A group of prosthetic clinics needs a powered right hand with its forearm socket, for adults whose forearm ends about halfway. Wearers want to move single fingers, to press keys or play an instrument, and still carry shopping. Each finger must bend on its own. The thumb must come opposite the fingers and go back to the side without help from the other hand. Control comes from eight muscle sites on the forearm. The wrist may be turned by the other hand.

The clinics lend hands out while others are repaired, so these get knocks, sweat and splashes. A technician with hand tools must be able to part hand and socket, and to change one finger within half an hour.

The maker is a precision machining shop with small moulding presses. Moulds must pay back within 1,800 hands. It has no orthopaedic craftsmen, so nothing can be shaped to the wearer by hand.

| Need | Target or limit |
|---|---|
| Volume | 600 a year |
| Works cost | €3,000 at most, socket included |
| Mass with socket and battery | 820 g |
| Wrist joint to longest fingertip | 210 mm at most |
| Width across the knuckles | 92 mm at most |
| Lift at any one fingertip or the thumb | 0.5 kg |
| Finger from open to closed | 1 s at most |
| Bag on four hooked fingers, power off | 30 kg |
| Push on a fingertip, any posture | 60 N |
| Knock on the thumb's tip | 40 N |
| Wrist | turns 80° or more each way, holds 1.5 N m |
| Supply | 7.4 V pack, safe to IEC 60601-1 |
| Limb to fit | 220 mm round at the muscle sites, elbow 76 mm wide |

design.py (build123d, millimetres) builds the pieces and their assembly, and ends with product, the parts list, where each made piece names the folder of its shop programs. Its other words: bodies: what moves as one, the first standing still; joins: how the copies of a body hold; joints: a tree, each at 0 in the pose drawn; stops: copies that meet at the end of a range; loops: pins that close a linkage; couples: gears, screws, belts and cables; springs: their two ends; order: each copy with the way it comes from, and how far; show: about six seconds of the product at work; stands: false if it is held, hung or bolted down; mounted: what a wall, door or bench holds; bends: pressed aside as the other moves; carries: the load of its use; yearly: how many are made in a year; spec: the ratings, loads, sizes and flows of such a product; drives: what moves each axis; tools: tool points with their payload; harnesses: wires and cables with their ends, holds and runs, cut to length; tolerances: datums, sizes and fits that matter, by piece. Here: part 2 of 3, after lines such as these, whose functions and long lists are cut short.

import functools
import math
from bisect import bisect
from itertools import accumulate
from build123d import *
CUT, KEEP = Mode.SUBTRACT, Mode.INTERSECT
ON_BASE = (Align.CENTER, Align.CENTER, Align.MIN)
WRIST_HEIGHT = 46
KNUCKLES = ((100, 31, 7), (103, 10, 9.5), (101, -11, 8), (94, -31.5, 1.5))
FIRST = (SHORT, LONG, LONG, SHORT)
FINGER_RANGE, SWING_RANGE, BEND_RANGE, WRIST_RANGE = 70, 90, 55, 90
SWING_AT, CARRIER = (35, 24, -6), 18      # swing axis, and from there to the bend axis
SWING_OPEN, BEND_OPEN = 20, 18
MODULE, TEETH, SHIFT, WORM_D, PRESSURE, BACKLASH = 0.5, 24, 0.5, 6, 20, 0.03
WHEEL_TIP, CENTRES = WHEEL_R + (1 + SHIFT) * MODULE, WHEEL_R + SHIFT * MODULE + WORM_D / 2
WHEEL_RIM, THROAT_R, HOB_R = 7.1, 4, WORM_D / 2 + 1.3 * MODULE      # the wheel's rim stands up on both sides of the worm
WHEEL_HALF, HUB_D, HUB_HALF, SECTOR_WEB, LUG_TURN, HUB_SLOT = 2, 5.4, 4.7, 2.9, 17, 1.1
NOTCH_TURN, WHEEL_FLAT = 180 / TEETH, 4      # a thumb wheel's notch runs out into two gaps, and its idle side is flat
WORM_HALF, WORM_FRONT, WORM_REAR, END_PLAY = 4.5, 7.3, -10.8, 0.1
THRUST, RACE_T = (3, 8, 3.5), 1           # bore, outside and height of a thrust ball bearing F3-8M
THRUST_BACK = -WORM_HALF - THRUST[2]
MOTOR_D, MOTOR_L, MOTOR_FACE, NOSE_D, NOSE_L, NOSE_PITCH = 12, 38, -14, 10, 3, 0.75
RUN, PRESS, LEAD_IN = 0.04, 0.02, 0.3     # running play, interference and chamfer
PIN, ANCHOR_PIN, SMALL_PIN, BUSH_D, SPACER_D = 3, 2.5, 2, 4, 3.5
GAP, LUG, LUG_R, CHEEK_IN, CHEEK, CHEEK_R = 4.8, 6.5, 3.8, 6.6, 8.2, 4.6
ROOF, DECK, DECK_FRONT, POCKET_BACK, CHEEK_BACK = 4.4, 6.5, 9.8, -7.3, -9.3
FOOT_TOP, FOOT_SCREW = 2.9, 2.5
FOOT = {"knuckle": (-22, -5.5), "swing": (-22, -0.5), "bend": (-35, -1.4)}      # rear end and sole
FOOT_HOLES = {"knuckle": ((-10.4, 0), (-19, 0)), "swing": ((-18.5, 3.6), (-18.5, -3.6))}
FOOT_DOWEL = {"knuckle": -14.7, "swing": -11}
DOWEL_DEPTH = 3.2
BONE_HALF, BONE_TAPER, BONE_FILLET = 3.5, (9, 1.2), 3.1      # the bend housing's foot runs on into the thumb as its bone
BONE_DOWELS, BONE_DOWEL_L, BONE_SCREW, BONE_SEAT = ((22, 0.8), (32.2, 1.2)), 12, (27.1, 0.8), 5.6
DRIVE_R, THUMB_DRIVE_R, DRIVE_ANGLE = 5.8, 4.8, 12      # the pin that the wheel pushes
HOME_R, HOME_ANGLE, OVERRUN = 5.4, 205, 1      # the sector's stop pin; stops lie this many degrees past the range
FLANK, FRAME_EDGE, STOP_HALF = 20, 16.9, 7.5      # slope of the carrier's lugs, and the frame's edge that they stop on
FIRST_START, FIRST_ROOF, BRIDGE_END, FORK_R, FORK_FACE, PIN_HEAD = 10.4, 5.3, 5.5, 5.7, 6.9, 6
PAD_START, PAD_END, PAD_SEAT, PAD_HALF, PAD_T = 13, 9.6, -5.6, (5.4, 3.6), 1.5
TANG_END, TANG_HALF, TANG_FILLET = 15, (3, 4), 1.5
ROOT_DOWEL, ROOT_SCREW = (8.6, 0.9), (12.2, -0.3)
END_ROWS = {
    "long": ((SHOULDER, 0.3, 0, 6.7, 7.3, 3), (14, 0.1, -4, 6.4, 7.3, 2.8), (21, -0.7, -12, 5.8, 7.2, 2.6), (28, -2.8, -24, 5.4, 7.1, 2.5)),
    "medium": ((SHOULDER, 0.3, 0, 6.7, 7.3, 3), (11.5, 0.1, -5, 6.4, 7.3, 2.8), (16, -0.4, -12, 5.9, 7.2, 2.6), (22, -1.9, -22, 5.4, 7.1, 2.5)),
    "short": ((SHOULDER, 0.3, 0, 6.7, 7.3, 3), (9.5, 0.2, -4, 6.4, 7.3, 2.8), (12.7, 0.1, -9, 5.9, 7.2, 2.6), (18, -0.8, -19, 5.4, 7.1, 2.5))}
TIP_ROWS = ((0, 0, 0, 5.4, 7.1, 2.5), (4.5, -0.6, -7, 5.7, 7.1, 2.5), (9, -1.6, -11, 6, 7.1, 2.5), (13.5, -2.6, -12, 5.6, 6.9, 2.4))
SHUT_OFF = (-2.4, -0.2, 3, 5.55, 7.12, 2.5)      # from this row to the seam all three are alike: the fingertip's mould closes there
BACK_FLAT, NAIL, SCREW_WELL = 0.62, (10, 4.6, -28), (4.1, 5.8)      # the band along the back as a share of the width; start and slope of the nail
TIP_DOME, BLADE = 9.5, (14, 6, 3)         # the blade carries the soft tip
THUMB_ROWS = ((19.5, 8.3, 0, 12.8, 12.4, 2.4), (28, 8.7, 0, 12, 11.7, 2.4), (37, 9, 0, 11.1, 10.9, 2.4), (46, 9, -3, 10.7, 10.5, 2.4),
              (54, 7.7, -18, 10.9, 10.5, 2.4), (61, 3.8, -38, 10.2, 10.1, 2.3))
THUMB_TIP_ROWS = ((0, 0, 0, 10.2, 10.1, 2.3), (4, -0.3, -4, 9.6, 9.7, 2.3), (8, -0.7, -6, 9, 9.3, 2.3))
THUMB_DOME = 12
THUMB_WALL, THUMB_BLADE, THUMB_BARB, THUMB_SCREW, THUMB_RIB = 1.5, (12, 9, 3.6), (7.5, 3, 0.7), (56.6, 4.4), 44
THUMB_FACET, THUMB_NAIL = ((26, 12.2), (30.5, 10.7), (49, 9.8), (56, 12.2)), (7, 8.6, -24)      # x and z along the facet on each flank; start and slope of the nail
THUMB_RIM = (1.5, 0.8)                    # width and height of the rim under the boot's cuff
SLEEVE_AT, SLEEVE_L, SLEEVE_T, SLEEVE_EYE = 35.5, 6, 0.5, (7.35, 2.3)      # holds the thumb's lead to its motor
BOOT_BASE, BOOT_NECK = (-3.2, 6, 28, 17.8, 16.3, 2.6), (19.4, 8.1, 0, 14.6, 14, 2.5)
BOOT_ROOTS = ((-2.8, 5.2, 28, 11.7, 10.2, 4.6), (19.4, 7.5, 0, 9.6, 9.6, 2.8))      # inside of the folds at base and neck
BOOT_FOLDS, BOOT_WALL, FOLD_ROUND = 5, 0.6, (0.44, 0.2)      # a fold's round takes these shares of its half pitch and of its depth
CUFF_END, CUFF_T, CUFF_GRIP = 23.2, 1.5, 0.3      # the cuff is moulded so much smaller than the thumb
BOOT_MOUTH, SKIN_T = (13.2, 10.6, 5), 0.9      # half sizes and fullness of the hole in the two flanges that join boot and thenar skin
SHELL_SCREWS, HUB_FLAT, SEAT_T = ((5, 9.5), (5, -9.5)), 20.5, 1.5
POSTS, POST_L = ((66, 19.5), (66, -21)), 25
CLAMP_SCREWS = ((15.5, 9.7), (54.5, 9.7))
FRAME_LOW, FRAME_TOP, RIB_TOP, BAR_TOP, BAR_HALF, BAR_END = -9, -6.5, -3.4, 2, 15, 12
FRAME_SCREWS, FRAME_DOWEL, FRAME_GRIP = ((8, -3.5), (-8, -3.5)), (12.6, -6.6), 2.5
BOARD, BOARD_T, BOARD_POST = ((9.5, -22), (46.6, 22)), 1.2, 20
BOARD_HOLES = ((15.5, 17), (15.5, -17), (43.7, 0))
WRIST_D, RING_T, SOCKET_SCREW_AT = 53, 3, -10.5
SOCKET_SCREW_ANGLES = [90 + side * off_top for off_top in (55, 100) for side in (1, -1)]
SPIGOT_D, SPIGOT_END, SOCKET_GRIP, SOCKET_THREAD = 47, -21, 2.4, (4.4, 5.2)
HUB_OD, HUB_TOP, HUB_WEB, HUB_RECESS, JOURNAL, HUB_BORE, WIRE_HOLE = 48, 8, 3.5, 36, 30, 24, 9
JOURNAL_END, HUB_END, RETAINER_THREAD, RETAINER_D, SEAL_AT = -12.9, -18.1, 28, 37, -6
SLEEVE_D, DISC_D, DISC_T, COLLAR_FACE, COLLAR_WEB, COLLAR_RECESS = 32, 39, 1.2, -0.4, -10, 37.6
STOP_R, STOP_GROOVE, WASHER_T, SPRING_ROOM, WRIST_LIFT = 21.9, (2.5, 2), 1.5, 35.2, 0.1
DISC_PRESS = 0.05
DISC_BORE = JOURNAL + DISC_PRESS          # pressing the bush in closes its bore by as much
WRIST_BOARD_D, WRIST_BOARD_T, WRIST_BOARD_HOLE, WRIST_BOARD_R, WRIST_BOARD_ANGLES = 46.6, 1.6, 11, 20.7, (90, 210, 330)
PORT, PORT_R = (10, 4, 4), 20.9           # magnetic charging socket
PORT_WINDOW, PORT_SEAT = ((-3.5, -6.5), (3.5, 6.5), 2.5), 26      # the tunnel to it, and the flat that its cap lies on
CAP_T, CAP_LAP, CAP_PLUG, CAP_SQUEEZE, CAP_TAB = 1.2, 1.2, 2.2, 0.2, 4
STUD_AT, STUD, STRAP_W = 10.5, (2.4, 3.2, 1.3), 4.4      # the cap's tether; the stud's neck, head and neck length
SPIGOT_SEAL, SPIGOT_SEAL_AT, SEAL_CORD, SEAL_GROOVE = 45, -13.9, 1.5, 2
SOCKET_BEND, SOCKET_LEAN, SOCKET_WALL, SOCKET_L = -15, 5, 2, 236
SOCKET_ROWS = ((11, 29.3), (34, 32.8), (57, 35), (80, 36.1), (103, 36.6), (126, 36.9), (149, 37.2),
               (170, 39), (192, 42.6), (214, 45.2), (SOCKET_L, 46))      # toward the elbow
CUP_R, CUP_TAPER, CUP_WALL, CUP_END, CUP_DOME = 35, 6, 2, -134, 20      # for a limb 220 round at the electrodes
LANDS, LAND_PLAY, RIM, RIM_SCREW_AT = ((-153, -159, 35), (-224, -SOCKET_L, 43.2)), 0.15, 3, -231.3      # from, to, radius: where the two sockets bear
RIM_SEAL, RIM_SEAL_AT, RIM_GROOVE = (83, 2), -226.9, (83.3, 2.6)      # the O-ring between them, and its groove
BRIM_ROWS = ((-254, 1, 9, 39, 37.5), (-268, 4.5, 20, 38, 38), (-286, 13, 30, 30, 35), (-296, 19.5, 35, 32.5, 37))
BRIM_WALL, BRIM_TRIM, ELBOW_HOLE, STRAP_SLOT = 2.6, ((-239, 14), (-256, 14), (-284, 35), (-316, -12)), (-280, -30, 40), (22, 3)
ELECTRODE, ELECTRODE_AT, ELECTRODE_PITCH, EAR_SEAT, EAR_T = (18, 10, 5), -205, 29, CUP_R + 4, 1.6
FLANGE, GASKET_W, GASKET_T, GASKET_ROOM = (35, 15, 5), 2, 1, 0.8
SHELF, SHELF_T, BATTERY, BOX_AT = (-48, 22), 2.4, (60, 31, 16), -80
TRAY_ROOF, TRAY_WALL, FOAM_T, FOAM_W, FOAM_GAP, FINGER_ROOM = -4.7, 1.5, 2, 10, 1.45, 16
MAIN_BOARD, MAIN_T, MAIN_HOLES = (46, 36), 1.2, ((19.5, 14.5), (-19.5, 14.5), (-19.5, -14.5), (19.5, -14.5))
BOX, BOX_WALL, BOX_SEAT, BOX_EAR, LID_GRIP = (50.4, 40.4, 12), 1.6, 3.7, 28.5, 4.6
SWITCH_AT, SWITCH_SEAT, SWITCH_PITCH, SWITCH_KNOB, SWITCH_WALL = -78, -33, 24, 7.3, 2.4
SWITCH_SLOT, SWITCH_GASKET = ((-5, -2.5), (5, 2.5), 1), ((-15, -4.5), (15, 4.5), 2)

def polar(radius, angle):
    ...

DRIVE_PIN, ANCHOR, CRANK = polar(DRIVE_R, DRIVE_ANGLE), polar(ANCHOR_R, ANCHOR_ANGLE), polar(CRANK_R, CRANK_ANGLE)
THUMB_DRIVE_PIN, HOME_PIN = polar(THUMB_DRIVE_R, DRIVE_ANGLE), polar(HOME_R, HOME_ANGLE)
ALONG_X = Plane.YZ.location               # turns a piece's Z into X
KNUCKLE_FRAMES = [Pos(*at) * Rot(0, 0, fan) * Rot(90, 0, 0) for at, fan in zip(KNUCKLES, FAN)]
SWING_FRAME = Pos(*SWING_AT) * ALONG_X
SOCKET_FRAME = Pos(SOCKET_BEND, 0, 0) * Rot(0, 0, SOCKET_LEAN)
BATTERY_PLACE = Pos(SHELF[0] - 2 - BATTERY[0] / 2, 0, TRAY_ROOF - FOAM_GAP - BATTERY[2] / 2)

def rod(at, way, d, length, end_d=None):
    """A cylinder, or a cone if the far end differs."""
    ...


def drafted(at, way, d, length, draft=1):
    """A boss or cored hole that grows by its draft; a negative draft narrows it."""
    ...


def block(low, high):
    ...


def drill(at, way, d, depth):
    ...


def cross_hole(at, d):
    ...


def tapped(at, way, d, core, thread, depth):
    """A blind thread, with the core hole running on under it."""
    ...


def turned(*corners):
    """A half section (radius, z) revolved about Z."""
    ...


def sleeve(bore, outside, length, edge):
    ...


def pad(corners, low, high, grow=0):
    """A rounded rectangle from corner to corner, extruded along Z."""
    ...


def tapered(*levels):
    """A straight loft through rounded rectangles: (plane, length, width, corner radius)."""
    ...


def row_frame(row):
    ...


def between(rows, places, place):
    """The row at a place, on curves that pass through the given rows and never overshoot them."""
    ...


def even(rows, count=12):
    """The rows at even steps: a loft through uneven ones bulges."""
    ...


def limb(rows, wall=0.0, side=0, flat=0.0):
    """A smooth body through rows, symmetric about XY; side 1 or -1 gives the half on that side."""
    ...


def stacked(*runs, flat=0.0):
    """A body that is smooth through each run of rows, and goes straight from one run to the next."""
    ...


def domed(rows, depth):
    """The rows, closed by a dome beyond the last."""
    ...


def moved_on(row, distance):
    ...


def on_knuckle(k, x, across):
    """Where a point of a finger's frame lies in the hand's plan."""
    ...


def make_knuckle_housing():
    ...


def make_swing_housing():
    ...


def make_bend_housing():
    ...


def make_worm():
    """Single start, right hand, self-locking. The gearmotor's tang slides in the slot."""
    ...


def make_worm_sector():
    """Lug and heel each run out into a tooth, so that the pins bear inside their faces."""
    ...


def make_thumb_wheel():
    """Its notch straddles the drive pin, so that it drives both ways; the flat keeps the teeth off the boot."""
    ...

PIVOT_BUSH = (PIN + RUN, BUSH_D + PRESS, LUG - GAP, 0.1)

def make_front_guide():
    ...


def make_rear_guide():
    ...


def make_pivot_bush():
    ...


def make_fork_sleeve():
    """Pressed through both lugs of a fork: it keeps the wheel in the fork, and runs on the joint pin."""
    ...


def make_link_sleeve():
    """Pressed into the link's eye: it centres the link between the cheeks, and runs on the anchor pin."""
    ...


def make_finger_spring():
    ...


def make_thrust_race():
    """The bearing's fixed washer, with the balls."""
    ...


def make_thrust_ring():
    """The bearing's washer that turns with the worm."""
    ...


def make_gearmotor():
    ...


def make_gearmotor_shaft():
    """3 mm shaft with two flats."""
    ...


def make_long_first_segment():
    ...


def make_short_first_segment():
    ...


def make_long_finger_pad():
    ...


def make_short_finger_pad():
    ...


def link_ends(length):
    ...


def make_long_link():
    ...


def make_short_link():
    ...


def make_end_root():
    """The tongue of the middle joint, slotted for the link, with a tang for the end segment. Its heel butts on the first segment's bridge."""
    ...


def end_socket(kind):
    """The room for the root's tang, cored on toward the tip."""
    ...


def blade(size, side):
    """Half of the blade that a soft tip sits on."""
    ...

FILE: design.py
def end_segment(kind):
    *rows, last = END_ROWS[kind]
    seam = row_frame(last)
    start = (seam * row_frame(SHUT_OFF)).position
    with BuildPart() as part:
        add(stacked(even((*rows, (start.X, start.Y, last[2] + SHUT_OFF[2], *SHUT_OFF[3:]))), [last], flat=BACK_FLAT))
        add([seam * blade(BLADE, side) for side in (1, -1)])
        add([seam * rod((x, -1, -3), (0, 0, 1), 2, 6) for x in (4.5, 10)], mode=CUT)      # the tip keys through these
        add(end_socket(kind), mode=CUT)
        for way in (1, -1):
            add(drafted((*ROOT_DOWEL, way * 3), (0, 0, way), SMALL_PIN, 6, 0.6), mode=CUT)
            add(drafted((*ROOT_SCREW, way * 3), (0, 0, way), 2.2, 6), mode=CUT)
            add(tapered(*((Plane((*ROOT_SCREW, way * (TANG_HALF[1] + z))), SCREW_WELL[0] + k, SCREW_WELL[1] + k, 1.8) for z, k in ((1.3, 0), (5.3, 0.15)))), mode=CUT)
    return part.part


def make_long_end_segment():
    return end_segment("long")


def make_medium_end_segment():
    return end_segment("medium")


def make_short_end_segment():
    return end_segment("short")


def nail(start):
    """What is cut away over a nail's facet."""
    return row_frame(start) * block((-3, 0, -11), (20, 5, 11))


def fingertip_body():
    with BuildPart() as part:
        add(limb(domed(TIP_ROWS, TIP_DOME), flat=BACK_FLAT))
        add(nail(NAIL), mode=CUT)
    return part.part


def make_fingertip():
    with BuildPart() as part:
        add(fingertip_body())
        add([blade(BLADE, side) for side in (1, -1)], mode=CUT)
        add([rod((x, -1, -3), (0, 0, 1), 2, 6) for x in (4.5, 10)])
    return part.part


def make_middle_pin():
    """A headed pin, tapped for the screw that closes it on the other side."""
    r = (PIN - 0.01) / 2
    with BuildPart() as part:
        turned((0, 1), (PIN_HEAD / 2 - 0.4, 1), (PIN_HEAD / 2, 0.6), (PIN_HEAD / 2, 0), (r, 0), (r, 0.15 - 2 * FORK_FACE), (r - 0.15, -2 * FORK_FACE), (0, -2 * FORK_FACE))
        tapped((0, 0, -2 * FORK_FACE), (0, 0, 1), 2, 1.6, 4.6, 5.6)
        add(rod((0, 0, 1), (0, 0, -1), 2, 0.99, 0.02), mode=CUT)
    return part.part


# ---------------------------------------------------------------- thumb
CARRIER_FAR = Pos(CARRIER, 0, 0) * Plane((0, 0, 0), x_dir=(-1, 0, 0), z_dir=(0, -1, 0)).location


def make_thumb_carrier():
    """Two forks back to back, square to each other: one on the swing pin, one on the bend pin."""
    web = WHEEL_RIM + 0.25
    knee = (LUG - LUG_R / math.cos(math.radians(FLANK))) / math.tan(math.radians(FLANK))
    with BuildPart() as fork:
        with BuildSketch():
            Polygon(polar(LUG_R, 90 + FLANK), polar(LUG_R, 270 - FLANK), (knee, -LUG), (CARRIER / 2, -LUG), (CARRIER / 2, LUG), (knee, LUG), align=None)
            Circle(LUG_R)
        extrude(amount=LUG, both=True)
        with BuildSketch(Plane.XZ):
            RectangleRounded(2 * web, 2 * GAP, 2.1)
        extrude(amount=LUG, both=True, mode=CUT)
        cross_hole((0, 0), BUSH_D)
        cross_hole(THUMB_DRIVE_PIN, PIN - PRESS)
    with BuildPart() as part:
        add([fork.part, CARRIER_FAR * fork.part])
    return part.part


def thumb_barb(z0, z1):
    """The arrowhead on the blade, behind which the soft tip closes."""
    (start, ramp, out), half = THUMB_BARB, THUMB_BLADE[1] / 2
    corners = ((start, half + out), (start, -half - out), (start + ramp, 0.3 - half), (start + ramp, half - 0.3))
    return Solid.extrude(Face(Wire.make_polygon([(x, y - 1, z0) for x, y in corners])), (0, 0, z1 - z0))


def thumb_row(x, grow=0.0):
    """The thumb's section near its root, grown all round."""
    _, y, heading, high, wide, fullness = between(THUMB_ROWS, [row[0] for row in THUMB_ROWS], x)
    return x, y, heading, high + grow, wide + grow, fullness


def thumb_bodies(side):
    """One half's outside, its room less ribs and bosses, and the holes that cavity and core form. It stands on the bone and clears the motor by 1."""
    out, neck = (0, 0, side), THUMB_ROWS[0][0]
    facet = Solid.extrude(Face(Wire.make_polygon([(x, -10, side * z) for x, z in THUMB_FACET])), (0, 40, 0))
    rim = limb([thumb_row(x, THUMB_RIM[1]) for x in (neck, neck + THUMB_RIM[0])], side=side)
    outside = limb(even(THUMB_ROWS), side=side).cut(facet).fuse(rim, row_frame(THUMB_ROWS[-1]) * (blade(THUMB_BLADE, side) + thumb_barb(0, side * THUMB_BLADE[2] / 2)))
    room = limb(even((moved_on(THUMB_ROWS[0], -0.5), *THUMB_ROWS[1:-1], moved_on(THUMB_ROWS[-1], -THUMB_WALL))), THUMB_WALL)
    ribs = [tapered(*((Plane((THUMB_RIB, CENTRES + y, side * z)), thick, 11 + thick, 0.3) for z, thick in ((0.3, 1), (12, 1.4))))
            - rod((0, CENTRES, 0), (1, 0, 0), MOTOR_D + 2, 60) for y in (-8, 9.5)]
    bosses = [drafted((*at, side * BONE_HALF), out, d, 10) for at, d in zip((*BONE_DOWELS, BONE_SCREW), (4.2, 4.2, 6.2))]
    room = room.cut(Pos(0, 0, -side) * facet, *ribs, *(boss - rod((0, CENTRES, 0), (1, 0, 0), MOTOR_D + 2, 60) for boss in bosses), drafted((*THUMB_SCREW, 0), out, 4.8 if side > 0 else 6.4, 12))
    by_core, by_cavity = [rod((*at, 0), out, SMALL_PIN, BONE_DOWEL_L / 2 + 0.3) for at in BONE_DOWELS], []
    if side > 0:
        by_core += [drafted((*THUMB_SCREW, -0.5), out, 1.85, 7, -0.5), rod((*BONE_SCREW, 0), out, 3, BONE_HALF + 3) + rod((*BONE_SCREW, 0), out, 2.2, BONE_HALF + 3.6)]
    else:
        by_cavity += [drafted((*at, -low), out, 2.4, 3) + drafted((*at, -seat), out, 4.4, 11) for at, low, seat in ((THUMB_SCREW, 0, SEAT_T), (BONE_SCREW, BONE_HALF, BONE_SEAT))]
    return outside, room, by_core, by_cavity


def thumb_half(side):
    outside, room, by_core, by_cavity = thumb_bodies(side)
    with BuildPart() as part:
        add(outside)
        add(room, mode=CUT)
        add(by_core + by_cavity, mode=CUT)
    return part.part


def make_upper_thumb_half():
    return thumb_half(1)


def make_lower_thumb_half():
    return thumb_half(-1)


def thumb_tip_pocket():
    """A little smaller than the blade, which stretches it."""
    length, high, thick = THUMB_BLADE
    return tapered(*((Plane.YZ.offset(x).shift_origin((x, -1, 0)), high - 0.1, thick - 0.1, 0.2) for x in (-1, length + 0.3))) + thumb_barb(0.05 - thick / 2, thick / 2 - 0.05)


def make_thumb_tip():
    with BuildPart() as part:
        add(limb(domed(THUMB_TIP_ROWS, THUMB_DOME)))
        add([thumb_tip_pocket(), nail(THUMB_NAIL)], mode=CUT)
    return part.part


def mix(a, b, share):
    return [p + (q - p) * share for p, q in zip(a, b)]


def fold_rounds(side):
    """The rows of each crest and root of the bellows, on its outside (1) or inside (-1). Straight flanks lie between them."""
    rounds, last = [], 2 * BOOT_FOLDS
    for k in range(last + 1):
        rows = []
        for angle in range(-84, 85, 28)[3 * (k == 0):4 if k == last else 7]:
            out, ahead = polar(1, angle)
            depth = abs(k % 2 - FOLD_ROUND[1] * (1 - out))
            crest, root = (mix(moved_on(base, SKIN_T + 0.3), neck, (k + FOLD_ROUND[0] * ahead) / last) for base, neck in ((BOOT_BASE, BOOT_NECK), BOOT_ROOTS))
            x, y, heading, high, wide, fullness = moved_on(mix(crest, root, depth), (-1) ** k * side * ahead * BOOT_WALL / 2)
            grow = (side * out / 2 + depth - 0.5) * BOOT_WALL
            rows.append((x, y, heading, high + grow, wide + grow, fullness))
        rounds.append(rows)
    return rounds


def boot_bodies():
    """The bellows' outside and its room, which leaves a flange at the wide end, and at the other a cuff that closes behind the thumb's rim."""
    behind = THUMB_ROWS[0][0] + THUMB_RIM[0]
    inner, mouth = fold_rounds(-1), (*BOOT_BASE[:3], *BOOT_MOUTH)
    outside = stacked([BOOT_BASE], *fold_rounds(1), [thumb_row(behind + 0.6, CUFF_T), thumb_row(CUFF_END - 0.5, CUFF_T - 0.4), thumb_row(CUFF_END, CUFF_T / 3)])
    room = stacked([moved_on(mouth, -1), moved_on(mouth, SKIN_T - 0.1)], [moved_on(inner[0][0], -0.3)], *inner, [thumb_row(behind, THUMB_RIM[1] + 0.05)],
                   [thumb_row(behind + 0.1, -CUFF_GRIP), thumb_row(CUFF_END + 1, -CUFF_GRIP)])
    return outside, room


def make_thumb_boot():
    outside, room = boot_bodies()
    with BuildPart() as part:
        add(outside)
        add(room, mode=CUT)
    return part.part


# ---------------------------------------------------------------- frame and wrist
def foot_points():
    """Screws and dowels under the five housings that stand on the frame, at the height of their soles."""
    screws, dowels = [], []
    for frame, kind in zip((*KNUCKLE_FRAMES, SWING_FRAME), ("knuckle",) * 4 + ("swing",)):
        screws += [(frame * Pos(x, FOOT[kind][1], z)).position for x, z in FOOT_HOLES[kind]]
        dowels.append((frame * Pos(FOOT_DOWEL[kind], FOOT[kind][1], 0)).position)
    return screws, dowels


def swing_stop():
    """The bevel under the frame's edge on which the carrier's flanks land flat: its angle from upright, and a point of it just outside the edge."""
    lean, y = SWING_OPEN + SWING_RANGE + OVERRUN + FLANK - 90, FRAME_EDGE + 0.5
    return lean, y, SWING_AT[2] + (LUG_R - (SWING_AT[1] - y) * math.cos(math.radians(lean))) / math.sin(math.radians(lean))


def make_palm_frame():
    """A ribbed plate from the wrist to four seats on the knuckles' arch."""
    rear, sole = FOOT["knuckle"]
    seat_half, front = 4.2, POCKET_BACK - 0.2
    with BuildPart() as part:
        with BuildSketch(Plane.XY.offset(FRAME_LOW)) as plate:
            steps = [on_knuckle(k, *p) for k, before, after in ((3, 0, 0), (2, 7, 0), (1, 2, 3.6), (0, 0, 0))
                     for p in dict.fromkeys(((front - before, -seat_half), (front, -seat_half), (front, seat_half), (front - after, seat_half)))]
            Polygon((HUB_WEB, BAR_HALF), (HUB_WEB, -BAR_HALF), (9, -BAR_HALF), (13, -23), (44, -23), (62, -35), *steps, (72, 33), (56, FRAME_EDGE), (23, FRAME_EDGE), (19, 21), (12.5, 21), (9, BAR_HALF), align=None)
            fillet([v for v in plate.vertices() if 8 < v.X < 75], 3.2)
        extrude(amount=FRAME_TOP - FRAME_LOW)
        for y0, y1 in ((-BAR_HALF, -WIRE_HOLE / 2), (WIRE_HOLE / 2, BAR_HALF)):
            add(block((HUB_WEB, y0, FRAME_LOW), (BAR_END, y1, BAR_TOP)))
        add(block((BAR_END - 1, -13.8, FRAME_LOW), (KNUCKLES[2][0] + rear + 1, KNUCKLES[2][1] + seat_half, RIB_TOP)))
        add(pad(((48, 7.5), (KNUCKLES[1][0] + rear + 4, 12), 2), FRAME_LOW, RIB_TOP))
        for k, at in enumerate(KNUCKLES):
            with BuildSketch(Plane.XY.offset(FRAME_LOW)):
                Polygon(*(on_knuckle(k, *p) for p in ((rear, -seat_half), (front, -seat_half), (front, seat_half), (rear, seat_half))), align=None)
            extrude(amount=at[2] + sole - FRAME_LOW)
        add(pad(((52, -5), (76, 4), 3.2), FRAME_LOW, 0), mode=CUT)
        lean, y, z = swing_stop()
        spread = 3 * math.tan(math.radians(lean))
        add(tapered(*((Plane((SWING_AT[0], y, z - 3 * r / spread)), 2 * (STOP_HALF + r), 2 * r, 0.99 * r) for r in (0.2, spread))), mode=CUT)
        screws, dowels = foot_points()
        for at in screws:
            drill(at, (0, 0, -1), 2.7, 20)
            drill(at - Vector(0, 0, FRAME_GRIP), (0, 0, -1), 4.8, 20)
        for at in dowels:
            drill(at, (0, 0, -1), SMALL_PIN - PRESS, 20)
        for at in POSTS:
            cross_hole(at, 2.2)
        for at in BOARD_HOLES + CLAMP_SCREWS:
            cross_hole(at, 2)
        for at in FRAME_SCREWS:
            tapped((HUB_WEB, *at), (1, 0, 0), 3, 2.5, 5.4, 6.6)
        drill((HUB_WEB, *FRAME_DOWEL), (1, 0, 0), SMALL_PIN + RUN, DOWEL_DEPTH)
    return part.part


def make_wrist_hub():
    journal, thread = (JOURNAL - 0.06) / 2, RETAINER_THREAD / 2
    with BuildPart() as part:
        turned((WIRE_HOLE / 2, 0), (HUB_BORE / 2, 0), (HUB_BORE / 2, HUB_END), (thread - 0.6, HUB_END), (thread, HUB_END + 0.6), (thread, JOURNAL_END - 1.5), (thread - 0.7, JOURNAL_END - 1.5),
               (thread - 0.7, JOURNAL_END), (journal - LEAD_IN, JOURNAL_END), (journal, JOURNAL_END + LEAD_IN), (journal, SEAL_AT - 1), (journal - 1.2, SEAL_AT - 1), (journal - 1.2, SEAL_AT + 1),
               (journal, SEAL_AT + 1), (journal, 0), (HUB_OD / 2, 0), (HUB_OD / 2, HUB_TOP - 0.5), (HUB_OD / 2 - 0.5, HUB_TOP), (HUB_RECESS / 2, HUB_TOP), (HUB_RECESS / 2, HUB_WEB), (WIRE_HOLE / 2, HUB_WEB))
        for way in (1, -1):
            with Locations((0, way * (HUB_FLAT + 5), 1.2)):
                Box(HUB_OD, 10, HUB_TOP, align=ON_BASE, mode=CUT)
            for along, across in SHELL_SCREWS:
                drill((across, way * HUB_FLAT, along), (0, -way, 0), 2, 7)
        for at in FRAME_SCREWS:
            drill((*at, 0), (0, 0, 1), 3.2, HUB_WEB)
        drill((*FRAME_DOWEL, HUB_WEB), (0, 0, -1), SMALL_PIN - PRESS, DOWEL_DEPTH + 1.4)
        drill((STOP_R, 0, 0), (0, 0, 1), SMALL_PIN - PRESS, HUB_TOP)
    return part.part


def make_wrist_collar():
    """The bright ring, and the spigot that the socket is screwed to, with a groove for its O-ring."""
    with BuildPart() as part:
        turned((SLEEVE_D / 2, COLLAR_WEB), (COLLAR_RECESS / 2, COLLAR_WEB), (COLLAR_RECESS / 2, SPIGOT_END), (SPIGOT_D / 2 - 0.5, SPIGOT_END), (SPIGOT_D / 2, SPIGOT_END + 0.5), (SPIGOT_D / 2, -RING_T),
               (WRIST_D / 2, -RING_T), (WRIST_D / 2, COLLAR_FACE - 0.4), (WRIST_D / 2 - 0.4, COLLAR_FACE), (DISC_D / 2 + 0.1, COLLAR_FACE), (DISC_D / 2 + 0.1, -DISC_T),
               (SLEEVE_D / 2 + 0.5, -DISC_T), (SLEEVE_D / 2, -DISC_T - 0.5))
        with BuildSketch(Plane.XY.offset(COLLAR_FACE)):
            SlotArc(Edge.make_three_point_arc(*(polar(STOP_R, a) for a in (-WRIST_RANGE + 0.6, 0, WRIST_RANGE - 0.6))), STOP_GROOVE[0])
        extrude(amount=-STOP_GROOVE[1], mode=CUT)
        for angle in SOCKET_SCREW_ANGLES:
            tapped((*polar(SPIGOT_D / 2, angle), SOCKET_SCREW_AT), (*polar(-1, angle), 0), 3, 2.5, *SOCKET_THREAD)
        add(ring(SPIGOT_SEAL, WRIST_D, SPIGOT_SEAL_AT - SEAL_GROOVE / 2, SPIGOT_SEAL_AT + SEAL_GROOVE / 2), mode=CUT)
        with Locations((0, -PORT_R, SPIGOT_END)):
            Box(PORT[0] + 0.6, 12, PORT[2] + 0.3, align=ON_BASE, mode=CUT)
        for angle in WRIST_BOARD_ANGLES:
            tapped((*polar(WRIST_BOARD_R, angle), SPIGOT_END), (0, 0, 1), 2, 1.6, 5.2, 6.2)
    return part.part


def make_friction_disc():
    """A flanged bush: the hub turns in its sleeve and rubs on its flange."""
    with BuildPart() as part:
        outside, end = (SLEEVE_D + DISC_PRESS) / 2, COLLAR_WEB + 0.5
        turned((DISC_BORE / 2, end), (outside - LEAD_IN, end), (outside, end + LEAD_IN), (outside, -DISC_T), (DISC_D / 2, -DISC_T), (DISC_D / 2, 0), (DISC_BORE / 2 + 0.6, 0), (DISC_BORE / 2, -0.6))
    return part.part


def make_thrust_washer():
    with BuildPart() as part:
        Cylinder(RETAINER_D / 2, WASHER_T, align=ON_BASE)
        cross_hole((0, 0), JOURNAL + 0.3)
    return part.part


def make_wave_spring():
    with BuildPart() as part:
        sleeve(JOURNAL + 0.4, SPRING_ROOM - 0.4, COLLAR_WEB - WASHER_T - JOURNAL_END, 0.1)
    return part.part


def retainer_holes():
    return [polar((RETAINER_THREAD + RETAINER_D) / 4, angle) for angle in (0, 180)]


RETAINER = (RETAINER_THREAD, RETAINER_D, COLLAR_WEB - WASHER_T - WRIST_LIFT - HUB_END, 0.2)


def make_wrist_retainer():
    """Its rim stands just under the thrust washer: a pull or tilt that overcomes the spring goes on through solid metal."""
    with BuildPart() as part:
        sleeve(*RETAINER)
        drill((0, 0, JOURNAL_END - HUB_END), (0, 0, 1), SPRING_ROOM, 2)
        for at in retainer_holes():      # for a pin spanner
            cross_hole(at, 2)
    return part.part


# ---------------------------------------------------------------- boards
def make_motor_board():
    with BuildPart() as part:
        add(pad((*BOARD, 3), 0, BOARD_T))
        for at in BOARD_HOLES:
            cross_hole(at, 2.2)
    return part.part


def wrist_board_holes():
    """The board faces the elbow, so that its X runs against the collar's."""
    return [polar(WRIST_BOARD_R, 180 - angle) for angle in WRIST_BOARD_ANGLES]


def make_wrist_board():
    with BuildPart() as part:
        Cylinder(WRIST_BOARD_D / 2, WRIST_BOARD_T, align=ON_BASE)
        cross_hole((0, 0), WRIST_BOARD_HOLE)
        for at in wrist_board_holes():
            cross_hole(at, 2.2)
    return part.part


def make_main_board():
    with BuildPart() as part:
        with BuildSketch():
            RectangleRounded(*MAIN_BOARD, 2)
        extrude(amount=MAIN_T)
        for at in MAIN_HOLES:
            cross_hole(at, 2.4)
    return part.part


# ---------------------------------------------------------------- socket
def socket_body(wall):
    past = 1 if wall else 0
    planes = [Plane.YZ.offset(-RING_T)] + [Plane(SOCKET_FRAME * Plane.YZ.offset(-x - past * (x == SOCKET_L)).location) for x, _ in SOCKET_ROWS]
    radii = [WRIST_D / 2] + [r for _, r in SOCKET_ROWS]
    return Solid.make_loft([Wire.make_circle(r - wall, plane) for r, plane in zip(radii, planes)])


def round_socket(along, angle, radius):
    """A place on a circle round X, with Z pointing outward."""
    return Pos(along, 0, 0) * Rot(angle - 90, 0, 0) * Pos(0, 0, radius)

SOCKET_SCREWS = [round_socket(SOCKET_SCREW_AT, angle, SPIGOT_D / 2 + SOCKET_GRIP) for angle in SOCKET_SCREW_ANGLES]
RIM_SCREWS = [round_socket(RIM_SCREW_AT, angle, LANDS[1][2] + SOCKET_GRIP) for angle in range(0, 360, 60)]
RIM_INSERTS = [place * Pos(0, 0, -SOCKET_GRIP - LAND_PLAY - 0.05) for place in RIM_SCREWS]
ELECTRODES = [round_socket(ELECTRODE_AT, 45 * k - 67.5, CUP_R) * Rot(0, CUP_TAPER, 0) * Pos(0, 0, EAR_SEAT - CUP_R) for k in range(8)]
ELECTRODE_BODY = ((-ELECTRODE[0] / 2, -ELECTRODE[1] / 2), (ELECTRODE[0] / 2, ELECTRODE[1] / 2), 1.5)
ELECTRODE_FLANGE = ((-FLANGE[0] / 2, -FLANGE[1] / 2), (FLANGE[0] / 2, FLANGE[1] / 2), FLANGE[2])
SWITCH = Pos(SWITCH_AT, 0, SWITCH_SEAT) * Rot(180, 0, 0)
PORT_CAP = Pos(SPIGOT_END + PORT[2] / 2, 0, -PORT_SEAT) * Rot(180, 0, 0)


def make_outer_socket():
    with BuildPart() as part:
        add(socket_body(0))
        seats = SOCKET_FRAME * SWITCH * pad(((-18, -6.5), (18, 6.5), 2), 0, 5), PORT_CAP * pad(((-7, -12), (3, 12), 2), -6, 5)
        add(socket_body(SOCKET_WALL).cut(block((SPIGOT_END - 1, -40, -40), (0, 40, 40)), *seats), mode=CUT)
        drill((0, 0, 0), (-1, 0, 0), SPIGOT_D + 0.3, 6 - SPIGOT_END)
        add(rod((-RING_T, 0, 0), (-1, 0, 0), SPIGOT_D + 1.5, 1.5, SPIGOT_D + 0.3), mode=CUT)      # lead-in for the O-ring
        with BuildSketch(SOCKET_FRAME):
            for start, end, radius in LANDS:
                Polygon((start + 2, radius + 1.5), (end, radius + 1.5), (end, radius + 0.6), (end + 1.5, radius), (start, radius), align=None)
        revolve(axis=Axis(SOCKET_FRAME * ALONG_X))
        hole = rod((0, 0, -5), (0, 0, 1), 3.4, 6) + rod((0, 0, 0), (0, 0, 1), 6.2, 3)
        add([place * hole for place in SOCKET_SCREWS] + [SOCKET_FRAME * place * hole for place in RIM_SCREWS], mode=CUT)
        flat, (neck, head, long) = PORT_WINDOW[1][0] + CAP_LAP + 0.3, STUD
        cuts = [pad(PORT_WINDOW, -6, 1), block((-flat, -20, 0), (flat, 20, 5)), cap_strap(5, 0.3), rod((STUD_AT, 0, 1), (0, 0, -1), neck, 5), rod((STUD_AT, 0, -long), (0, 0, -1), head + 0.6, 3)]
        add([PORT_CAP * cut for cut in cuts], mode=CUT)
        cuts = [pad(SWITCH_SLOT, -1, 6), pad(SWITCH_GASKET, -1, GASKET_ROOM, 0.4), pad(((-16, -4.5), (16, 4.5), 4), SWITCH_WALL, 6),
                *(rod((way * SWITCH_PITCH / 2, 0, -1), (0, 0, 1), 2.4, 6) for way in (1, -1))]
        add([SOCKET_FRAME * SWITCH * cut for cut in cuts], mode=CUT)
    return part.part


def cap_strap(high, grow=0):
    return pad(((0, -STRAP_W / 2), (STUD_AT + STRAP_W / 2, STRAP_W / 2), 2), 0, high, grow)


def make_port_cap():
    """Plugs the tunnel to the charging port. A nail lifts it by its tab, and it hangs by strap and stud."""
    (_, (x, y), radius), (neck, head, long) = PORT_WINDOW, STUD
    with BuildPart() as part:
        add([pad(PORT_WINDOW, 0, CAP_T, CAP_LAP), cap_strap(CAP_T), pad(((-x, 0), (x, y + CAP_LAP + CAP_TAB), radius), 0, CAP_T)])
        add(tapered(*((Plane.XY.offset(z), 2 * (x + k), 2 * (y + k), radius + k) for z, k in ((0, CAP_SQUEEZE), (0.6 - CAP_PLUG, CAP_SQUEEZE), (-CAP_PLUG, -CAP_SQUEEZE)))))
        add([rod((STUD_AT, 0, 0), (0, 0, -1), neck, long), rod((STUD_AT, 0, -long), (0, 0, -1), head, CAP_PLUG - long, neck - 0.4)])
    return part.part


def make_switch_gasket():
    """Squeezed a fifth between the switch's flange and the socket, round the slot and both screws."""
    with BuildPart() as part:
        add(pad(SWITCH_GASKET, 0, GASKET_T))
        add(pad(SWITCH_SLOT, 0, GASKET_T), mode=CUT)
        for way in (1, -1):
            cross_hole((way * SWITCH_PITCH / 2, 0), 2.2)
    return part.part


def cup_radius(x, wall=0):
    return CUP_R + wall + (ELECTRODE_AT - x) * math.tan(math.radians(CUP_TAPER))


def brim_plane(row):
    """X runs across the elbow, Z back toward the hand."""
    along, down = polar(1, -row[2])
    return Plane((row[0], 0, row[1]), x_dir=(0, 1, 0), z_dir=(along, 0, down))


def brim():
    """The arm hangs by two wings that spring over the elbow's condyles and a band above its point. The slots take a harness for heavy loads."""
    start = -SOCKET_L - RIM + 1
    rows = ((start, 0, 0, *[cup_radius(start, 0.3)] * 2), *BRIM_ROWS)
    with BuildPart() as part:
        for wall, mode in ((BRIM_WALL, Mode.ADD), (0, CUT)):
            for row in rows:
                with BuildSketch(brim_plane(row)):
                    with BuildLine():
                        Spline([(polar(row[3] + wall, a)[0], polar(row[4] + wall, a)[1]) for a in range(90, 450, 20)], periodic=True)
                    make_face()
            loft(mode=mode)
        with BuildSketch(Plane.XZ) as trim:
            Polygon((start, 50), (BRIM_TRIM[0][0], 50), *BRIM_TRIM, (BRIM_TRIM[-1][0], -50), (start, -50), align=None)
            fillet([trim.vertices().sort_by_distance((*corner, 0))[0] for corner in BRIM_TRIM[:3]], 11)
        extrude(amount=50, both=True, mode=KEEP)
        drill((ELBOW_HOLE[0], 0, ELBOW_HOLE[1] + 15), (0, 0, -1), ELBOW_HOLE[2], 30)
        with BuildSketch(Plane.XZ):
            with Locations(BRIM_ROWS[2][:2]):
                SlotOverall(*STRAP_SLOT, rotation=90 - BRIM_ROWS[2][2])
        extrude(amount=50, both=True, mode=CUT)
    return part.part


def battery_tray():
    """Open at one end: a finger pushes the battery out through a slot behind, and two notches let it be gripped."""
    mouth, (wide, high) = BATTERY[0] / 2 + 2, (size + 2 * FOAM_GAP for size in BATTERY[1:])
    side, top = wide / 2 + TRAY_WALL, -BATTERY_PLACE.position.Z
    with BuildPart() as part:
        add(block((-mouth - TRAY_WALL, -side, -high / 2 - TRAY_WALL), (mouth, side, top)))
        add(block((-40, -wide / 2, high / 2 + TRAY_WALL), (40, -4, top)), mode=CUT)
        add(block((-40, 4, high / 2 + TRAY_WALL), (40, wide / 2, top)), mode=CUT)
        add(tapered(*((Plane.YZ.offset(x), wide + k, high + k, 1) for x, k in ((-mouth, 0), (mouth - 1.2, 0), (mouth, 1.4)))), mode=CUT)
        add(pad(((-mouth - 10, -FINGER_ROOM / 2 - 2), (6 - mouth, FINGER_ROOM / 2 + 2), 4), -high, high / 2 - 1), mode=CUT)
        drill((mouth, -wide, 0), (0, 1, 0), FINGER_ROOM, 2 * wide)
    return part.part


def make_inner_socket():
    """The cup for the limb, with its brim, sealed seats for the electrodes and a shelf for box and battery."""
    rim, end = SOCKET_ROWS[-1][1], -SOCKET_L - RIM
    (a0, a1, near), (b0, _, far) = ((x0, x1, radius - LAND_PLAY) for x0, x1, radius in LANDS)
    wall = lambda x: (x, cup_radius(x, CUP_WALL))
    with BuildPart() as part:
        with BuildSketch() as section:
            Polygon((end, 0), (CUP_END, 0), wall(CUP_END), wall(a0), (a0, near - 0.8), (a0 - 1, near), (a1 + 1, near), wall(a1 + 1), wall(b0), (b0, far - 0.8), (b0 - 1, far),
                    (-SOCKET_L, far), (-SOCKET_L, rim), (end, rim), align=None)
            fillet(section.vertices().sort_by_distance((*wall(CUP_END), 0))[0], CUP_DOME)
            fillet(section.vertices().sort_by_distance((end, rim, 0))[0], 2)
        revolve(axis=Axis.X)
        with BuildSketch():      # the electrodes' harnesses pass the near land
            Polygon(*((x, cup_radius(x, CUP_WALL + 0.05)) for x in (a1, a0 + 1)), (a0 + 1, rim), (a1, rim), align=None)
            mirror(about=Plane.XZ)
        extrude(amount=5, both=True, mode=CUT)
        add(block((CUP_END - 8, -SHELF[1], -SHELF_T / 2), (SHELF[0], SHELF[1], SHELF_T / 2)))
        add(BATTERY_PLACE * battery_tray())
        for way in (1, -1):
            rib = way * (BATTERY[1] + 2 * FOAM_GAP + TRAY_WALL) / 2
            add(block((CUP_END - 8, rib - TRAY_WALL / 2, BATTERY_PLACE.position.Z), (BATTERY_PLACE.position.X, rib + TRAY_WALL / 2, 0)))
            drill((BOX_AT + way * BOX_EAR, 0, 2), (0, 0, -1), 1.7, 5.9)
        reach = ELECTRODE[0] / 2 + GASKET_W + 1
        seat = pad(ELECTRODE_FLANGE, -3.5, 0, 0.5) - block((-reach, -10, -GASKET_ROOM), (reach, 10, 1))
        add([place * seat for place in ELECTRODES])
        with BuildSketch() as room:
            floor = CUP_END - CUP_WALL
            Polygon((end, 0), (floor, 0), (floor, cup_radius(floor)), (end, cup_radius(end)), align=None)
            fillet(room.vertices().sort_by_distance((floor, cup_radius(floor), 0))[0], CUP_DOME - CUP_WALL)
        revolve(axis=Axis.X, mode=CUT)
        add(brim())
        add(Pos(RIM_SEAL_AT, 0, 0) * ALONG_X * ring(RIM_GROOVE[0], 2 * rim, -RIM_GROOVE[1] / 2, RIM_GROOVE[1] / 2), mode=CUT)
        window = pad(ELECTRODE_BODY, -7, 1, 0.25)
        add([place * window for place in ELECTRODES], mode=CUT)
        add([place * rod((way * ELECTRODE_PITCH / 2, 0, 0), (0, 0, -1), 3, 3.1) for place in ELECTRODES for way in (1, -1)], mode=CUT)
        add([place * rod((0, 0, 1), (0, 0, -1), 4, 5.2) for place in RIM_INSERTS], mode=CUT)
    return part.part


def make_electrode_gasket():
    """Squeezed a fifth under the electrode's flange, it keeps sweat in the cup."""
    with BuildPart() as part:
        add(pad(ELECTRODE_BODY, 0, GASKET_T, GASKET_W))
        add(pad(ELECTRODE_BODY, 0, GASKET_T), mode=CUT)
    return part.part


def box_windows():
    """For the two electrode plugs and the wrist plug."""
    low, high = BOX_SEAT + MAIN_T - 0.4, BOX_SEAT + MAIN_T + 3.6
    return [block((-4, -30, low), (13, 30, high)), block((20, -5, low), (30, 5, high))]


def make_board_box():
    with BuildPart() as part:
        with BuildSketch():
            RectangleRounded(*BOX[:2], 3.5)
        extrude(amount=BOX_SEAT + MAIN_T)
        with BuildSketch():
            SlotCenterToCenter(2 * BOX_EAR, 7)
        extrude(amount=BOX_WALL)
        with BuildSketch(Plane.XY.offset(BOX_WALL)):
            RectangleRounded(BOX[0] - 2 * BOX_WALL, BOX[1] - 2 * BOX_WALL, 2)
        extrude(amount=BOX[2], mode=CUT)
        for at in MAIN_HOLES:
            add(rod((*at, 0), (0, 0, 1), 5, BOX_SEAT))
            cross_hole(at, 1.7)
        for way in (1, -1):
            cross_hole((way * BOX_EAR, 0), 2.5)
        add(box_windows(), mode=CUT)
    return part.part


def make_box_lid():
    """Its bosses clamp the board to those of the box."""
    seam = BOX_SEAT + MAIN_T
    with BuildPart() as part:
        with BuildSketch(Plane.XY.offset(seam)):
            RectangleRounded(*BOX[:2], 3.5)
        extrude(amount=BOX[2] - seam)
        fillet(part.edges().group_by(Axis.Z)[-1], 1)
        with BuildSketch(Plane.XY.offset(seam)):
            RectangleRounded(BOX[0] - 2 * BOX_WALL, BOX[1] - 2 * BOX_WALL, 2)
        extrude(amount=BOX[2] - seam - 1.4, mode=CUT)
        for at in MAIN_HOLES:
            add(rod((*at, seam), (0, 0, 1), 6.4, BOX[2] - seam - 1))
            cross_hole(at, 2.5)
            drill((*at, seam + LID_GRIP), (0, 0, 1), 4.6, 5)
        add(box_windows(), mode=CUT)
    return part.part


# ---------------------------------------------------------------- bought parts
def make_electrode():
    _, wide, high = ELECTRODE
    with BuildPart() as part:
        add(pad(ELECTRODE_FLANGE, 0, EAR_T))
        add(pad(ELECTRODE_BODY, 0.8 - high, 0))
        with Locations(*((x, 0, 0.4 - high) for x in (-6, 0, 6))):
            Box(3, wide - 2, 0.8)
        with Locations(*((way * ELECTRODE_PITCH / 2, 0, EAR_T) for way in (1, -1))):
            CounterSinkHole(1.1, 1.9, EAR_T, 90)
    return part.part


def make_battery():
    with BuildPart() as part:
        Box(*BATTERY)
        fillet(part.edges().filter_by(Axis.X), 2)
    return part.part


def make_battery_band():
    """Foam tape wound round the battery; it wedges it in the tray and leaves it room to swell."""
    with BuildPart() as part:
        with BuildSketch(Plane.YZ):
            RectangleRounded(BATTERY[1] + 2 * FOAM_T, BATTERY[2] + 2 * FOAM_T, 2 + FOAM_T)
            RectangleRounded(*BATTERY[1:], 2, mode=CUT)
        extrude(amount=FOAM_W / 2, both=True)
    return part.part


def make_power_switch():
    with BuildPart() as part:
        add(block((-SWITCH_PITCH / 2 - 5, -4.5, -1.6), (SWITCH_PITCH / 2 + 5, 4.5, 0)))
        add(block((-8, -4.5, -7), (8, 4.5, 0)))
        add(block((0, -2, 0), (4.4, 2, SWITCH_KNOB)))
        for way in (1, -1):
            cross_hole((way * SWITCH_PITCH / 2, 0), 2)
    return part.part


def make_charging_port():
    with BuildPart() as part:
        Box(*PORT, align=ON_BASE)
        fillet(part.edges().filter_by(Axis.Y), 1)
        for x in (-3, -1, 1, 3):
            drill((x, -PORT[1] / 2, PORT[2] / 2), (0, 1, 0), 1.2, 0.3)
    return part.part


def screw(d, length, head, high, key, dome=0.2):
    with BuildPart() as part:
        turned((0, -length), (d * 0.38, -length), (d / 2, d * 0.12 - length), (d / 2, 0), (head / 2, 0), (head / 2, high), (0, high))
        fillet(part.edges().filter_by(GeomType.CIRCLE).sort_by(Axis.Z)[-1], dome)
        with BuildSketch(Plane.XY.offset(high)):
            RegularPolygon(key / 2, 6, major_radius=False)
        extrude(amount=-high * 0.55, mode=CUT)
    return part.part


def cap_screw(d, length):
    return screw(d, length, {2: 3.8, 2.5: 4.5, 3: 5.5}[d], d, d - 0.5)


def pan_screw(length):
    return screw(2, length, 4, 1.6, 1.3, 0.8)


def tapping_screw(length):
    with BuildPart() as part:
        add(screw(2.2, length - 1.5, 4.2, 1.8, 1.3, 0.7))
        add(rod((0, 0, 1.76 - length), (0, 0, -1), 2.2, 1.76, 0.4))
    return part.part


def make_electrode_screw():
    with BuildPart() as part:
        turned((0, 0), (1.9, 0), (1, -0.9), (1, -3.8), (0.8, -4), (0, -4))
        with BuildSketch():
            Rectangle(2, 0.5)
            Rectangle(0.5, 2)
        extrude(amount=-0.9, mode=CUT)
    return part.part


def dowel(d, length):
    with BuildPart() as part:
        Cylinder(d / 2, length, align=ON_BASE)
        chamfer(part.edges().filter_by(GeomType.CIRCLE), d / 10)
    return part.part


def ring(bore, outside, z0, z1):
    with BuildPart() as part:
        turned((bore / 2, z0), (outside / 2, z0), (outside / 2, z1), (bore / 2, z1))
    return part.part


def spacer(length):
    """Hexagon spacer, M2, with its stud under z = 0."""
    with BuildPart() as part:
        with BuildSketch():
            RegularPolygon(2, 6, major_radius=False, rotation=30)
        extrude(amount=length)
        add(rod((0, 0, 0), (0, 0, -1), 2, 3))
        drill((0, 0, length), (0, 0, -1), 2, 6)
    return part.part


def o_ring(bore, cord=SEAL_CORD):
    with BuildPart() as part:
        Torus((bore + cord) / 2, cord / 2)
    return part.part


def make_lead_sleeve():
    """As shrunk over motor and lead; its adhesive fills the gaps between them."""
    with BuildPart() as part:
        with BuildSketch():
            for at, d in ((0, MOTOR_D), SLEEVE_EYE):
                with Locations((0, at)):
                    Circle(d / 2 + SLEEVE_T)
            slope = math.degrees(math.asin((MOTOR_D - SLEEVE_EYE[1]) / 2 / SLEEVE_EYE[0]))
            (x0, y0), (x1, y1) = (polar(d / 2 + SLEEVE_T, slope) for d in (MOTOR_D, SLEEVE_EYE[1]))
            Polygon((x0, y0), (x1, y1 + SLEEVE_EYE[0]), (-x1, y1 + SLEEVE_EYE[0]), (-x0, y0), align=None)
            for at, d in ((0, MOTOR_D - PRESS), SLEEVE_EYE):
                with Locations((0, at)):
                    Circle(d / 2, mode=CUT)
        extrude(amount=SLEEVE_L)
    return part.part


def make_wrist_grommet():
    """Grips the wrist lead in the hub; a dab of silicone closes the gaps between the wires."""
    with BuildPart() as part:
        turned((1.55, HUB_WEB), (1.55, -1.5), (5.5, -1.5), (5.5, 0), (WIRE_HOLE / 2 + 0.1, 0), (WIRE_HOLE / 2 + 0.1, HUB_WEB - 0.6), (WIRE_HOLE / 2 - 0.5, HUB_WEB))
    return part.part


# ---------------------------------------------------------------- places
HAND = Pos(0, 0, WRIST_HEIGHT) * Rot(0, 0, -90)
WRIST, SOCKET, FLIP = HAND * ALONG_X, HAND * SOCKET_FRAME, Rot(0, 180, 0)
KNUCKLE = [HAND * frame for frame in KNUCKLE_FRAMES]
MIDDLE = [frame * Pos(length, 0, 0) for frame, length in zip(KNUCKLE, FIRST)]
END_KINDS = ("long", "long", "medium", "short")
SWING = HAND * SWING_FRAME
NEAR_FORK = SWING * Rot(0, 0, -SWING_OPEN)
FAR_FORK = NEAR_FORK * CARRIER_FAR
BEND = FAR_FORK * Rot(0, 0, BEND_OPEN)
THUMB = BEND * FLIP
THUMB_FRAME = HAND.inverse() * THUMB
LEAD_SLEEVE = THUMB * Pos(SLEEVE_AT, CENTRES, 0) * ALONG_X
HOUSINGS, FORKS = [*KNUCKLE, SWING, BEND], [*KNUCKLE, NEAR_FORK, FAR_FORK]
WORM_AXES = [frame * Plane((0, CENTRES, 0), x_dir=(0, -1, 0), z_dir=(1, 0, 0)).location for frame in HOUSINGS]
WORMS = [axis * Rot(0, 0, TEETH * (DRIVE_ANGLE - 90 - turn)) for axis, turn in zip(WORM_AXES, (*[-LUG_TURN] * 4, SWING_OPEN - NOTCH_TURN, BEND_OPEN - NOTCH_TURN))]
SPRINGS = [frame * Pos(0, 0, side * (WHEEL_HALF + HUB_HALF) / 2) * Rot(0, 0, DRIVE_ANGLE) for frame in KNUCKLE for side in (1, -1)]
BOX_PLACE = SOCKET * Pos(BOX_AT, 0, SHELF_T / 2)
WRIST_BOARD = WRIST * Pos(0, 0, SPIGOT_END) * FLIP


def link_place(k):
    (x0, y0), (x1, y1) = link_ends(FIRST[k])
    return KNUCKLE[k] * Pos(x0, y0, 0) * Rot(0, 0, math.degrees(math.atan2(y1 - y0, x1 - x0)))


if __name__ == "__main__":
    def copies(piece, places):
        return [place * piece for place in places]

    assembly = Compound(children=[
        HAND * make_outer_socket(),  # Outer socket-1
        SOCKET * make_inner_socket(),  # Inner socket-1
        SOCKET * Pos(RIM_SEAL_AT, 0, 0) * ALONG_X * o_ring(*RIM_SEAL),  # Rim seal-1
        *copies(ring(3, 4, -4, 0), [SOCKET * p for p in RIM_INSERTS]),  # Rim insert
        *copies(screw(3, 6, 5.7, 1.65, 2, 1.35), [SOCKET * p for p in RIM_SCREWS]),  # Rim screw
        *copies(make_electrode_gasket(), [SOCKET * p * Pos(0, 0, -GASKET_ROOM) for p in ELECTRODES]),  # Electrode gasket
        *copies(make_electrode(), [SOCKET * p for p in ELECTRODES]),  # Electrode
        *copies(ring(2, 3, -3, 0), [SOCKET * p * Pos(way * ELECTRODE_PITCH / 2, 0, 0) for p in ELECTRODES for way in (1, -1)]),  # Electrode insert
        *copies(make_electrode_screw(), [SOCKET * p * Pos(way * ELECTRODE_PITCH / 2, 0, EAR_T) for p in ELECTRODES for way in (1, -1)]),  # Electrode screw
        SOCKET * BATTERY_PLACE * make_battery(),  # Battery-1
        *copies(make_battery_band(), [SOCKET * BATTERY_PLACE * Pos(way * BATTERY[0] / 4, 0, 0) for way in (1, -1)]),  # Battery band
        BOX_PLACE * make_board_box(),  # Board box-1
        BOX_PLACE * Pos(0, 0, BOX_SEAT) * make_main_board(),  # Main board-1
        BOX_PLACE * make_box_lid(),  # Box lid-1
        *copies(tapping_screw(9.5), [BOX_PLACE * Pos(*at, BOX_SEAT + MAIN_T + LID_GRIP) for at in MAIN_HOLES]),  # Lid screw
        *copies(tapping_screw(6.5), [BOX_PLACE * Pos(way * BOX_EAR, 0, BOX_WALL) for way in (1, -1)]),  # Box screw
        HAND * PORT_CAP * make_port_cap(),  # Port cap-1
        SOCKET * SWITCH * make_power_switch(),  # Power switch-1
        SOCKET * SWITCH * make_switch_gasket(),  # Switch gasket-1
        *copies(ring(2.2, 5, 0, 0.3), [SOCKET * SWITCH * Pos(way * SWITCH_PITCH / 2, 0, SWITCH_WALL) for way in (1, -1)]),  # Switch washer
        *copies(pan_screw(5), [SOCKET * SWITCH * Pos(way * SWITCH_PITCH / 2, 0, SWITCH_WALL + 0.3) for way in (1, -1)]),  # Switch screw
        *copies(screw(3, 6, 5.7, 1.65, 2, 1.35), [HAND * p for p in SOCKET_SCREWS]),  # Socket screw
        WRIST * make_wrist_collar(),  # Wrist collar-1
        WRIST * make_friction_disc(),  # Friction disc-1
        WRIST * make_wrist_hub(),  # Wrist hub-1
        WRIST * Pos(0, 0, SEAL_AT) * o_ring(27),  # Wrist seal-1
        WRIST * Pos(0, 0, SPIGOT_SEAL_AT) * o_ring(SPIGOT_SEAL),  # Spigot seal-1
        WRIST * make_wrist_grommet(),  # Wrist grommet-1
        WRIST * Pos(0, 0, COLLAR_WEB - WASHER_T) * make_thrust_washer(),  # Thrust washer-1
        WRIST * Pos(0, 0, JOURNAL_END) * make_wave_spring(),  # Wave spring-1
        WRIST * Pos(0, 0, HUB_END) * make_wrist_retainer(),  # Wrist retainer-1
        WRIST * Pos(STOP_R, 0, -2) * dowel(SMALL_PIN, 8),  # Wrist stop pin-1
        WRIST * Pos(*FRAME_DOWEL, HUB_WEB - 3.5) * dowel(SMALL_PIN, 6),  # Frame dowel-1
        *copies(cap_screw(3, 8), [WRIST * Pos(*at, 0) * FLIP for at in FRAME_SCREWS]),  # Frame screw
        WRIST_BOARD * make_wrist_board(),  # Wrist board-1
        WRIST * Pos(0, -PORT_R, SPIGOT_END) * make_charging_port(),  # Charging port-1
        *copies(pan_screw(6), [WRIST_BOARD * Pos(*at, WRIST_BOARD_T) for at in wrist_board_holes()]),  # Wrist board screw
        HAND * make_palm_frame(),  # Palm frame-1
        *copies(cap_screw(FOOT_SCREW, 8), [HAND * Pos(at) * Pos(0, 0, -FRAME_GRIP) * FLIP for at in foot_points()[0][:8]]),  # Knuckle screw
        *copies(cap_screw(FOOT_SCREW, 6), [HAND * Pos(at) * Pos(0, 0, -FRAME_GRIP) * FLIP for at in foot_points()[0][8:]]),  # Swing screw
        *copies(dowel(SMALL_PIN, 6), [HAND * Pos(at) * Pos(0, 0, -3.5) for at in foot_points()[1]]),  # Foot dowel
        *copies(make_knuckle_housing(), KNUCKLE),  # Knuckle housing
        SWING * make_swing_housing(),  # Swing housing-1
        BEND * make_bend_housing(),  # Bend housing-1
        *copies(make_gearmotor(), [axis * Pos(0, 0, MOTOR_FACE) for axis in WORM_AXES]),  # Gearmotor
        *copies(make_gearmotor_shaft(), [axis * Pos(0, 0, MOTOR_FACE) for axis in WORMS]),  # Gearmotor shaft
        *copies(make_worm(), WORMS),  # Worm
        *copies(make_front_guide(), [axis * Pos(0, 0, WORM_HALF + END_PLAY) for axis in WORM_AXES]),  # Front guide
        *copies(make_rear_guide(), [axis * Pos(0, 0, MOTOR_FACE + NOSE_L) for axis in WORM_AXES]),  # Rear guide
        *copies(make_thrust_race(), [axis * Pos(0, 0, THRUST_BACK) for axis in WORM_AXES]),  # Thrust race
        *copies(make_thrust_ring(), [axis * Pos(0, 0, -WORM_HALF - RACE_T) for axis in WORM_AXES]),  # Thrust ring
        *copies(make_worm_sector(), [frame * Rot(0, 0, DRIVE_ANGLE + LUG_TURN) for frame in KNUCKLE]),  # Worm sector
        *copies(make_thumb_wheel(), [frame * Rot(0, 0, DRIVE_ANGLE + NOTCH_TURN) for frame in FORKS[4:]]),  # Thumb wheel
        *copies(dowel(PIN, 16), [frame * Pos(0, 0, -8) for frame in HOUSINGS]),  # Joint pin
        *copies(dowel(PIN, 2 * LUG), [frame * Pos(*(DRIVE_PIN if k < 4 else THUMB_DRIVE_PIN), -LUG) for k, frame in enumerate(FORKS)]),  # Drive pin
        *copies(make_fork_sleeve(), [frame * Pos(0, 0, -LUG) for frame in FORKS]),  # Fork sleeve
        *copies(make_pivot_bush(), [frame * Pos(0, 0, z) for frame in MIDDLE for z in (HUB_HALF - PIVOT_BUSH[2], -HUB_HALF)]),  # Pivot bush
        *copies(make_finger_spring(), SPRINGS),  # Finger spring
        *copies(dowel(ANCHOR_PIN, 16), [frame * Pos(*ANCHOR, -8) for frame in KNUCKLE]),  # Anchor pin
        *copies(dowel(SMALL_PIN, 16), [frame * Pos(*HOME_PIN, -8) for frame in KNUCKLE]),  # Stop pin
        *copies(make_link_sleeve(), [frame * Pos(*ANCHOR, -LUG) for frame in KNUCKLE]),  # Link sleeve
        *copies(make_short_first_segment(), KNUCKLE[::3]),  # Short first segment
        *copies(make_long_first_segment(), KNUCKLE[1:3]),  # Long first segment
        *copies(make_short_finger_pad(), [frame * Pos(0, PAD_SEAT + 0.05, 0) * Rot(90, 0, 0) for frame in KNUCKLE[::3]]),  # Short finger pad
        *copies(make_long_finger_pad(), [frame * Pos(0, PAD_SEAT + 0.05, 0) * Rot(90, 0, 0) for frame in KNUCKLE[1:3]]),  # Long finger pad
        *copies(make_short_link(), [link_place(0), link_place(3)]),  # Short link
        *copies(make_long_link(), [link_place(1), link_place(2)]),  # Long link
        *copies(make_end_root(), MIDDLE),  # End root
        *copies(dowel(SMALL_PIN, 8), [frame * Pos(*CRANK, -4) for frame in MIDDLE]),  # Crank pin
        *copies(make_middle_pin(), [frame * Pos(0, 0, FORK_FACE) for frame in MIDDLE]),  # Middle pin
        *copies(pan_screw(4), [frame * FLIP * Pos(0, 0, FORK_FACE) for frame in MIDDLE]),  # Middle pin screw
        *copies(make_long_end_segment(), MIDDLE[:2]),  # Long end segment
        MIDDLE[2] * make_medium_end_segment(),  # Medium end segment-1
        MIDDLE[3] * make_short_end_segment(),  # Short end segment-1
        *copies(make_fingertip(), [frame * row_frame(END_ROWS[kind][-1]) for frame, kind in zip(MIDDLE, END_KINDS)]),  # Fingertip
        *copies(dowel(SMALL_PIN, 12), [frame * Pos(*ROOT_DOWEL, -6) for frame in MIDDLE]),  # Root dowel
        *copies(pan_screw(5), [frame * Pos(*ROOT_SCREW, 0) * turn * Pos(0, 0, TANG_HALF[1] + 1.3) for frame in MIDDLE for turn in (Pos(), FLIP)]),  # Root screw
        NEAR_FORK * make_thumb_carrier(),  # Thumb carrier-1
        LEAD_SLEEVE * make_lead_sleeve(),  # Lead sleeve-1
        THUMB * make_upper_thumb_half(),  # Upper thumb half-1
        THUMB * make_lower_thumb_half(),  # Lower thumb half-1
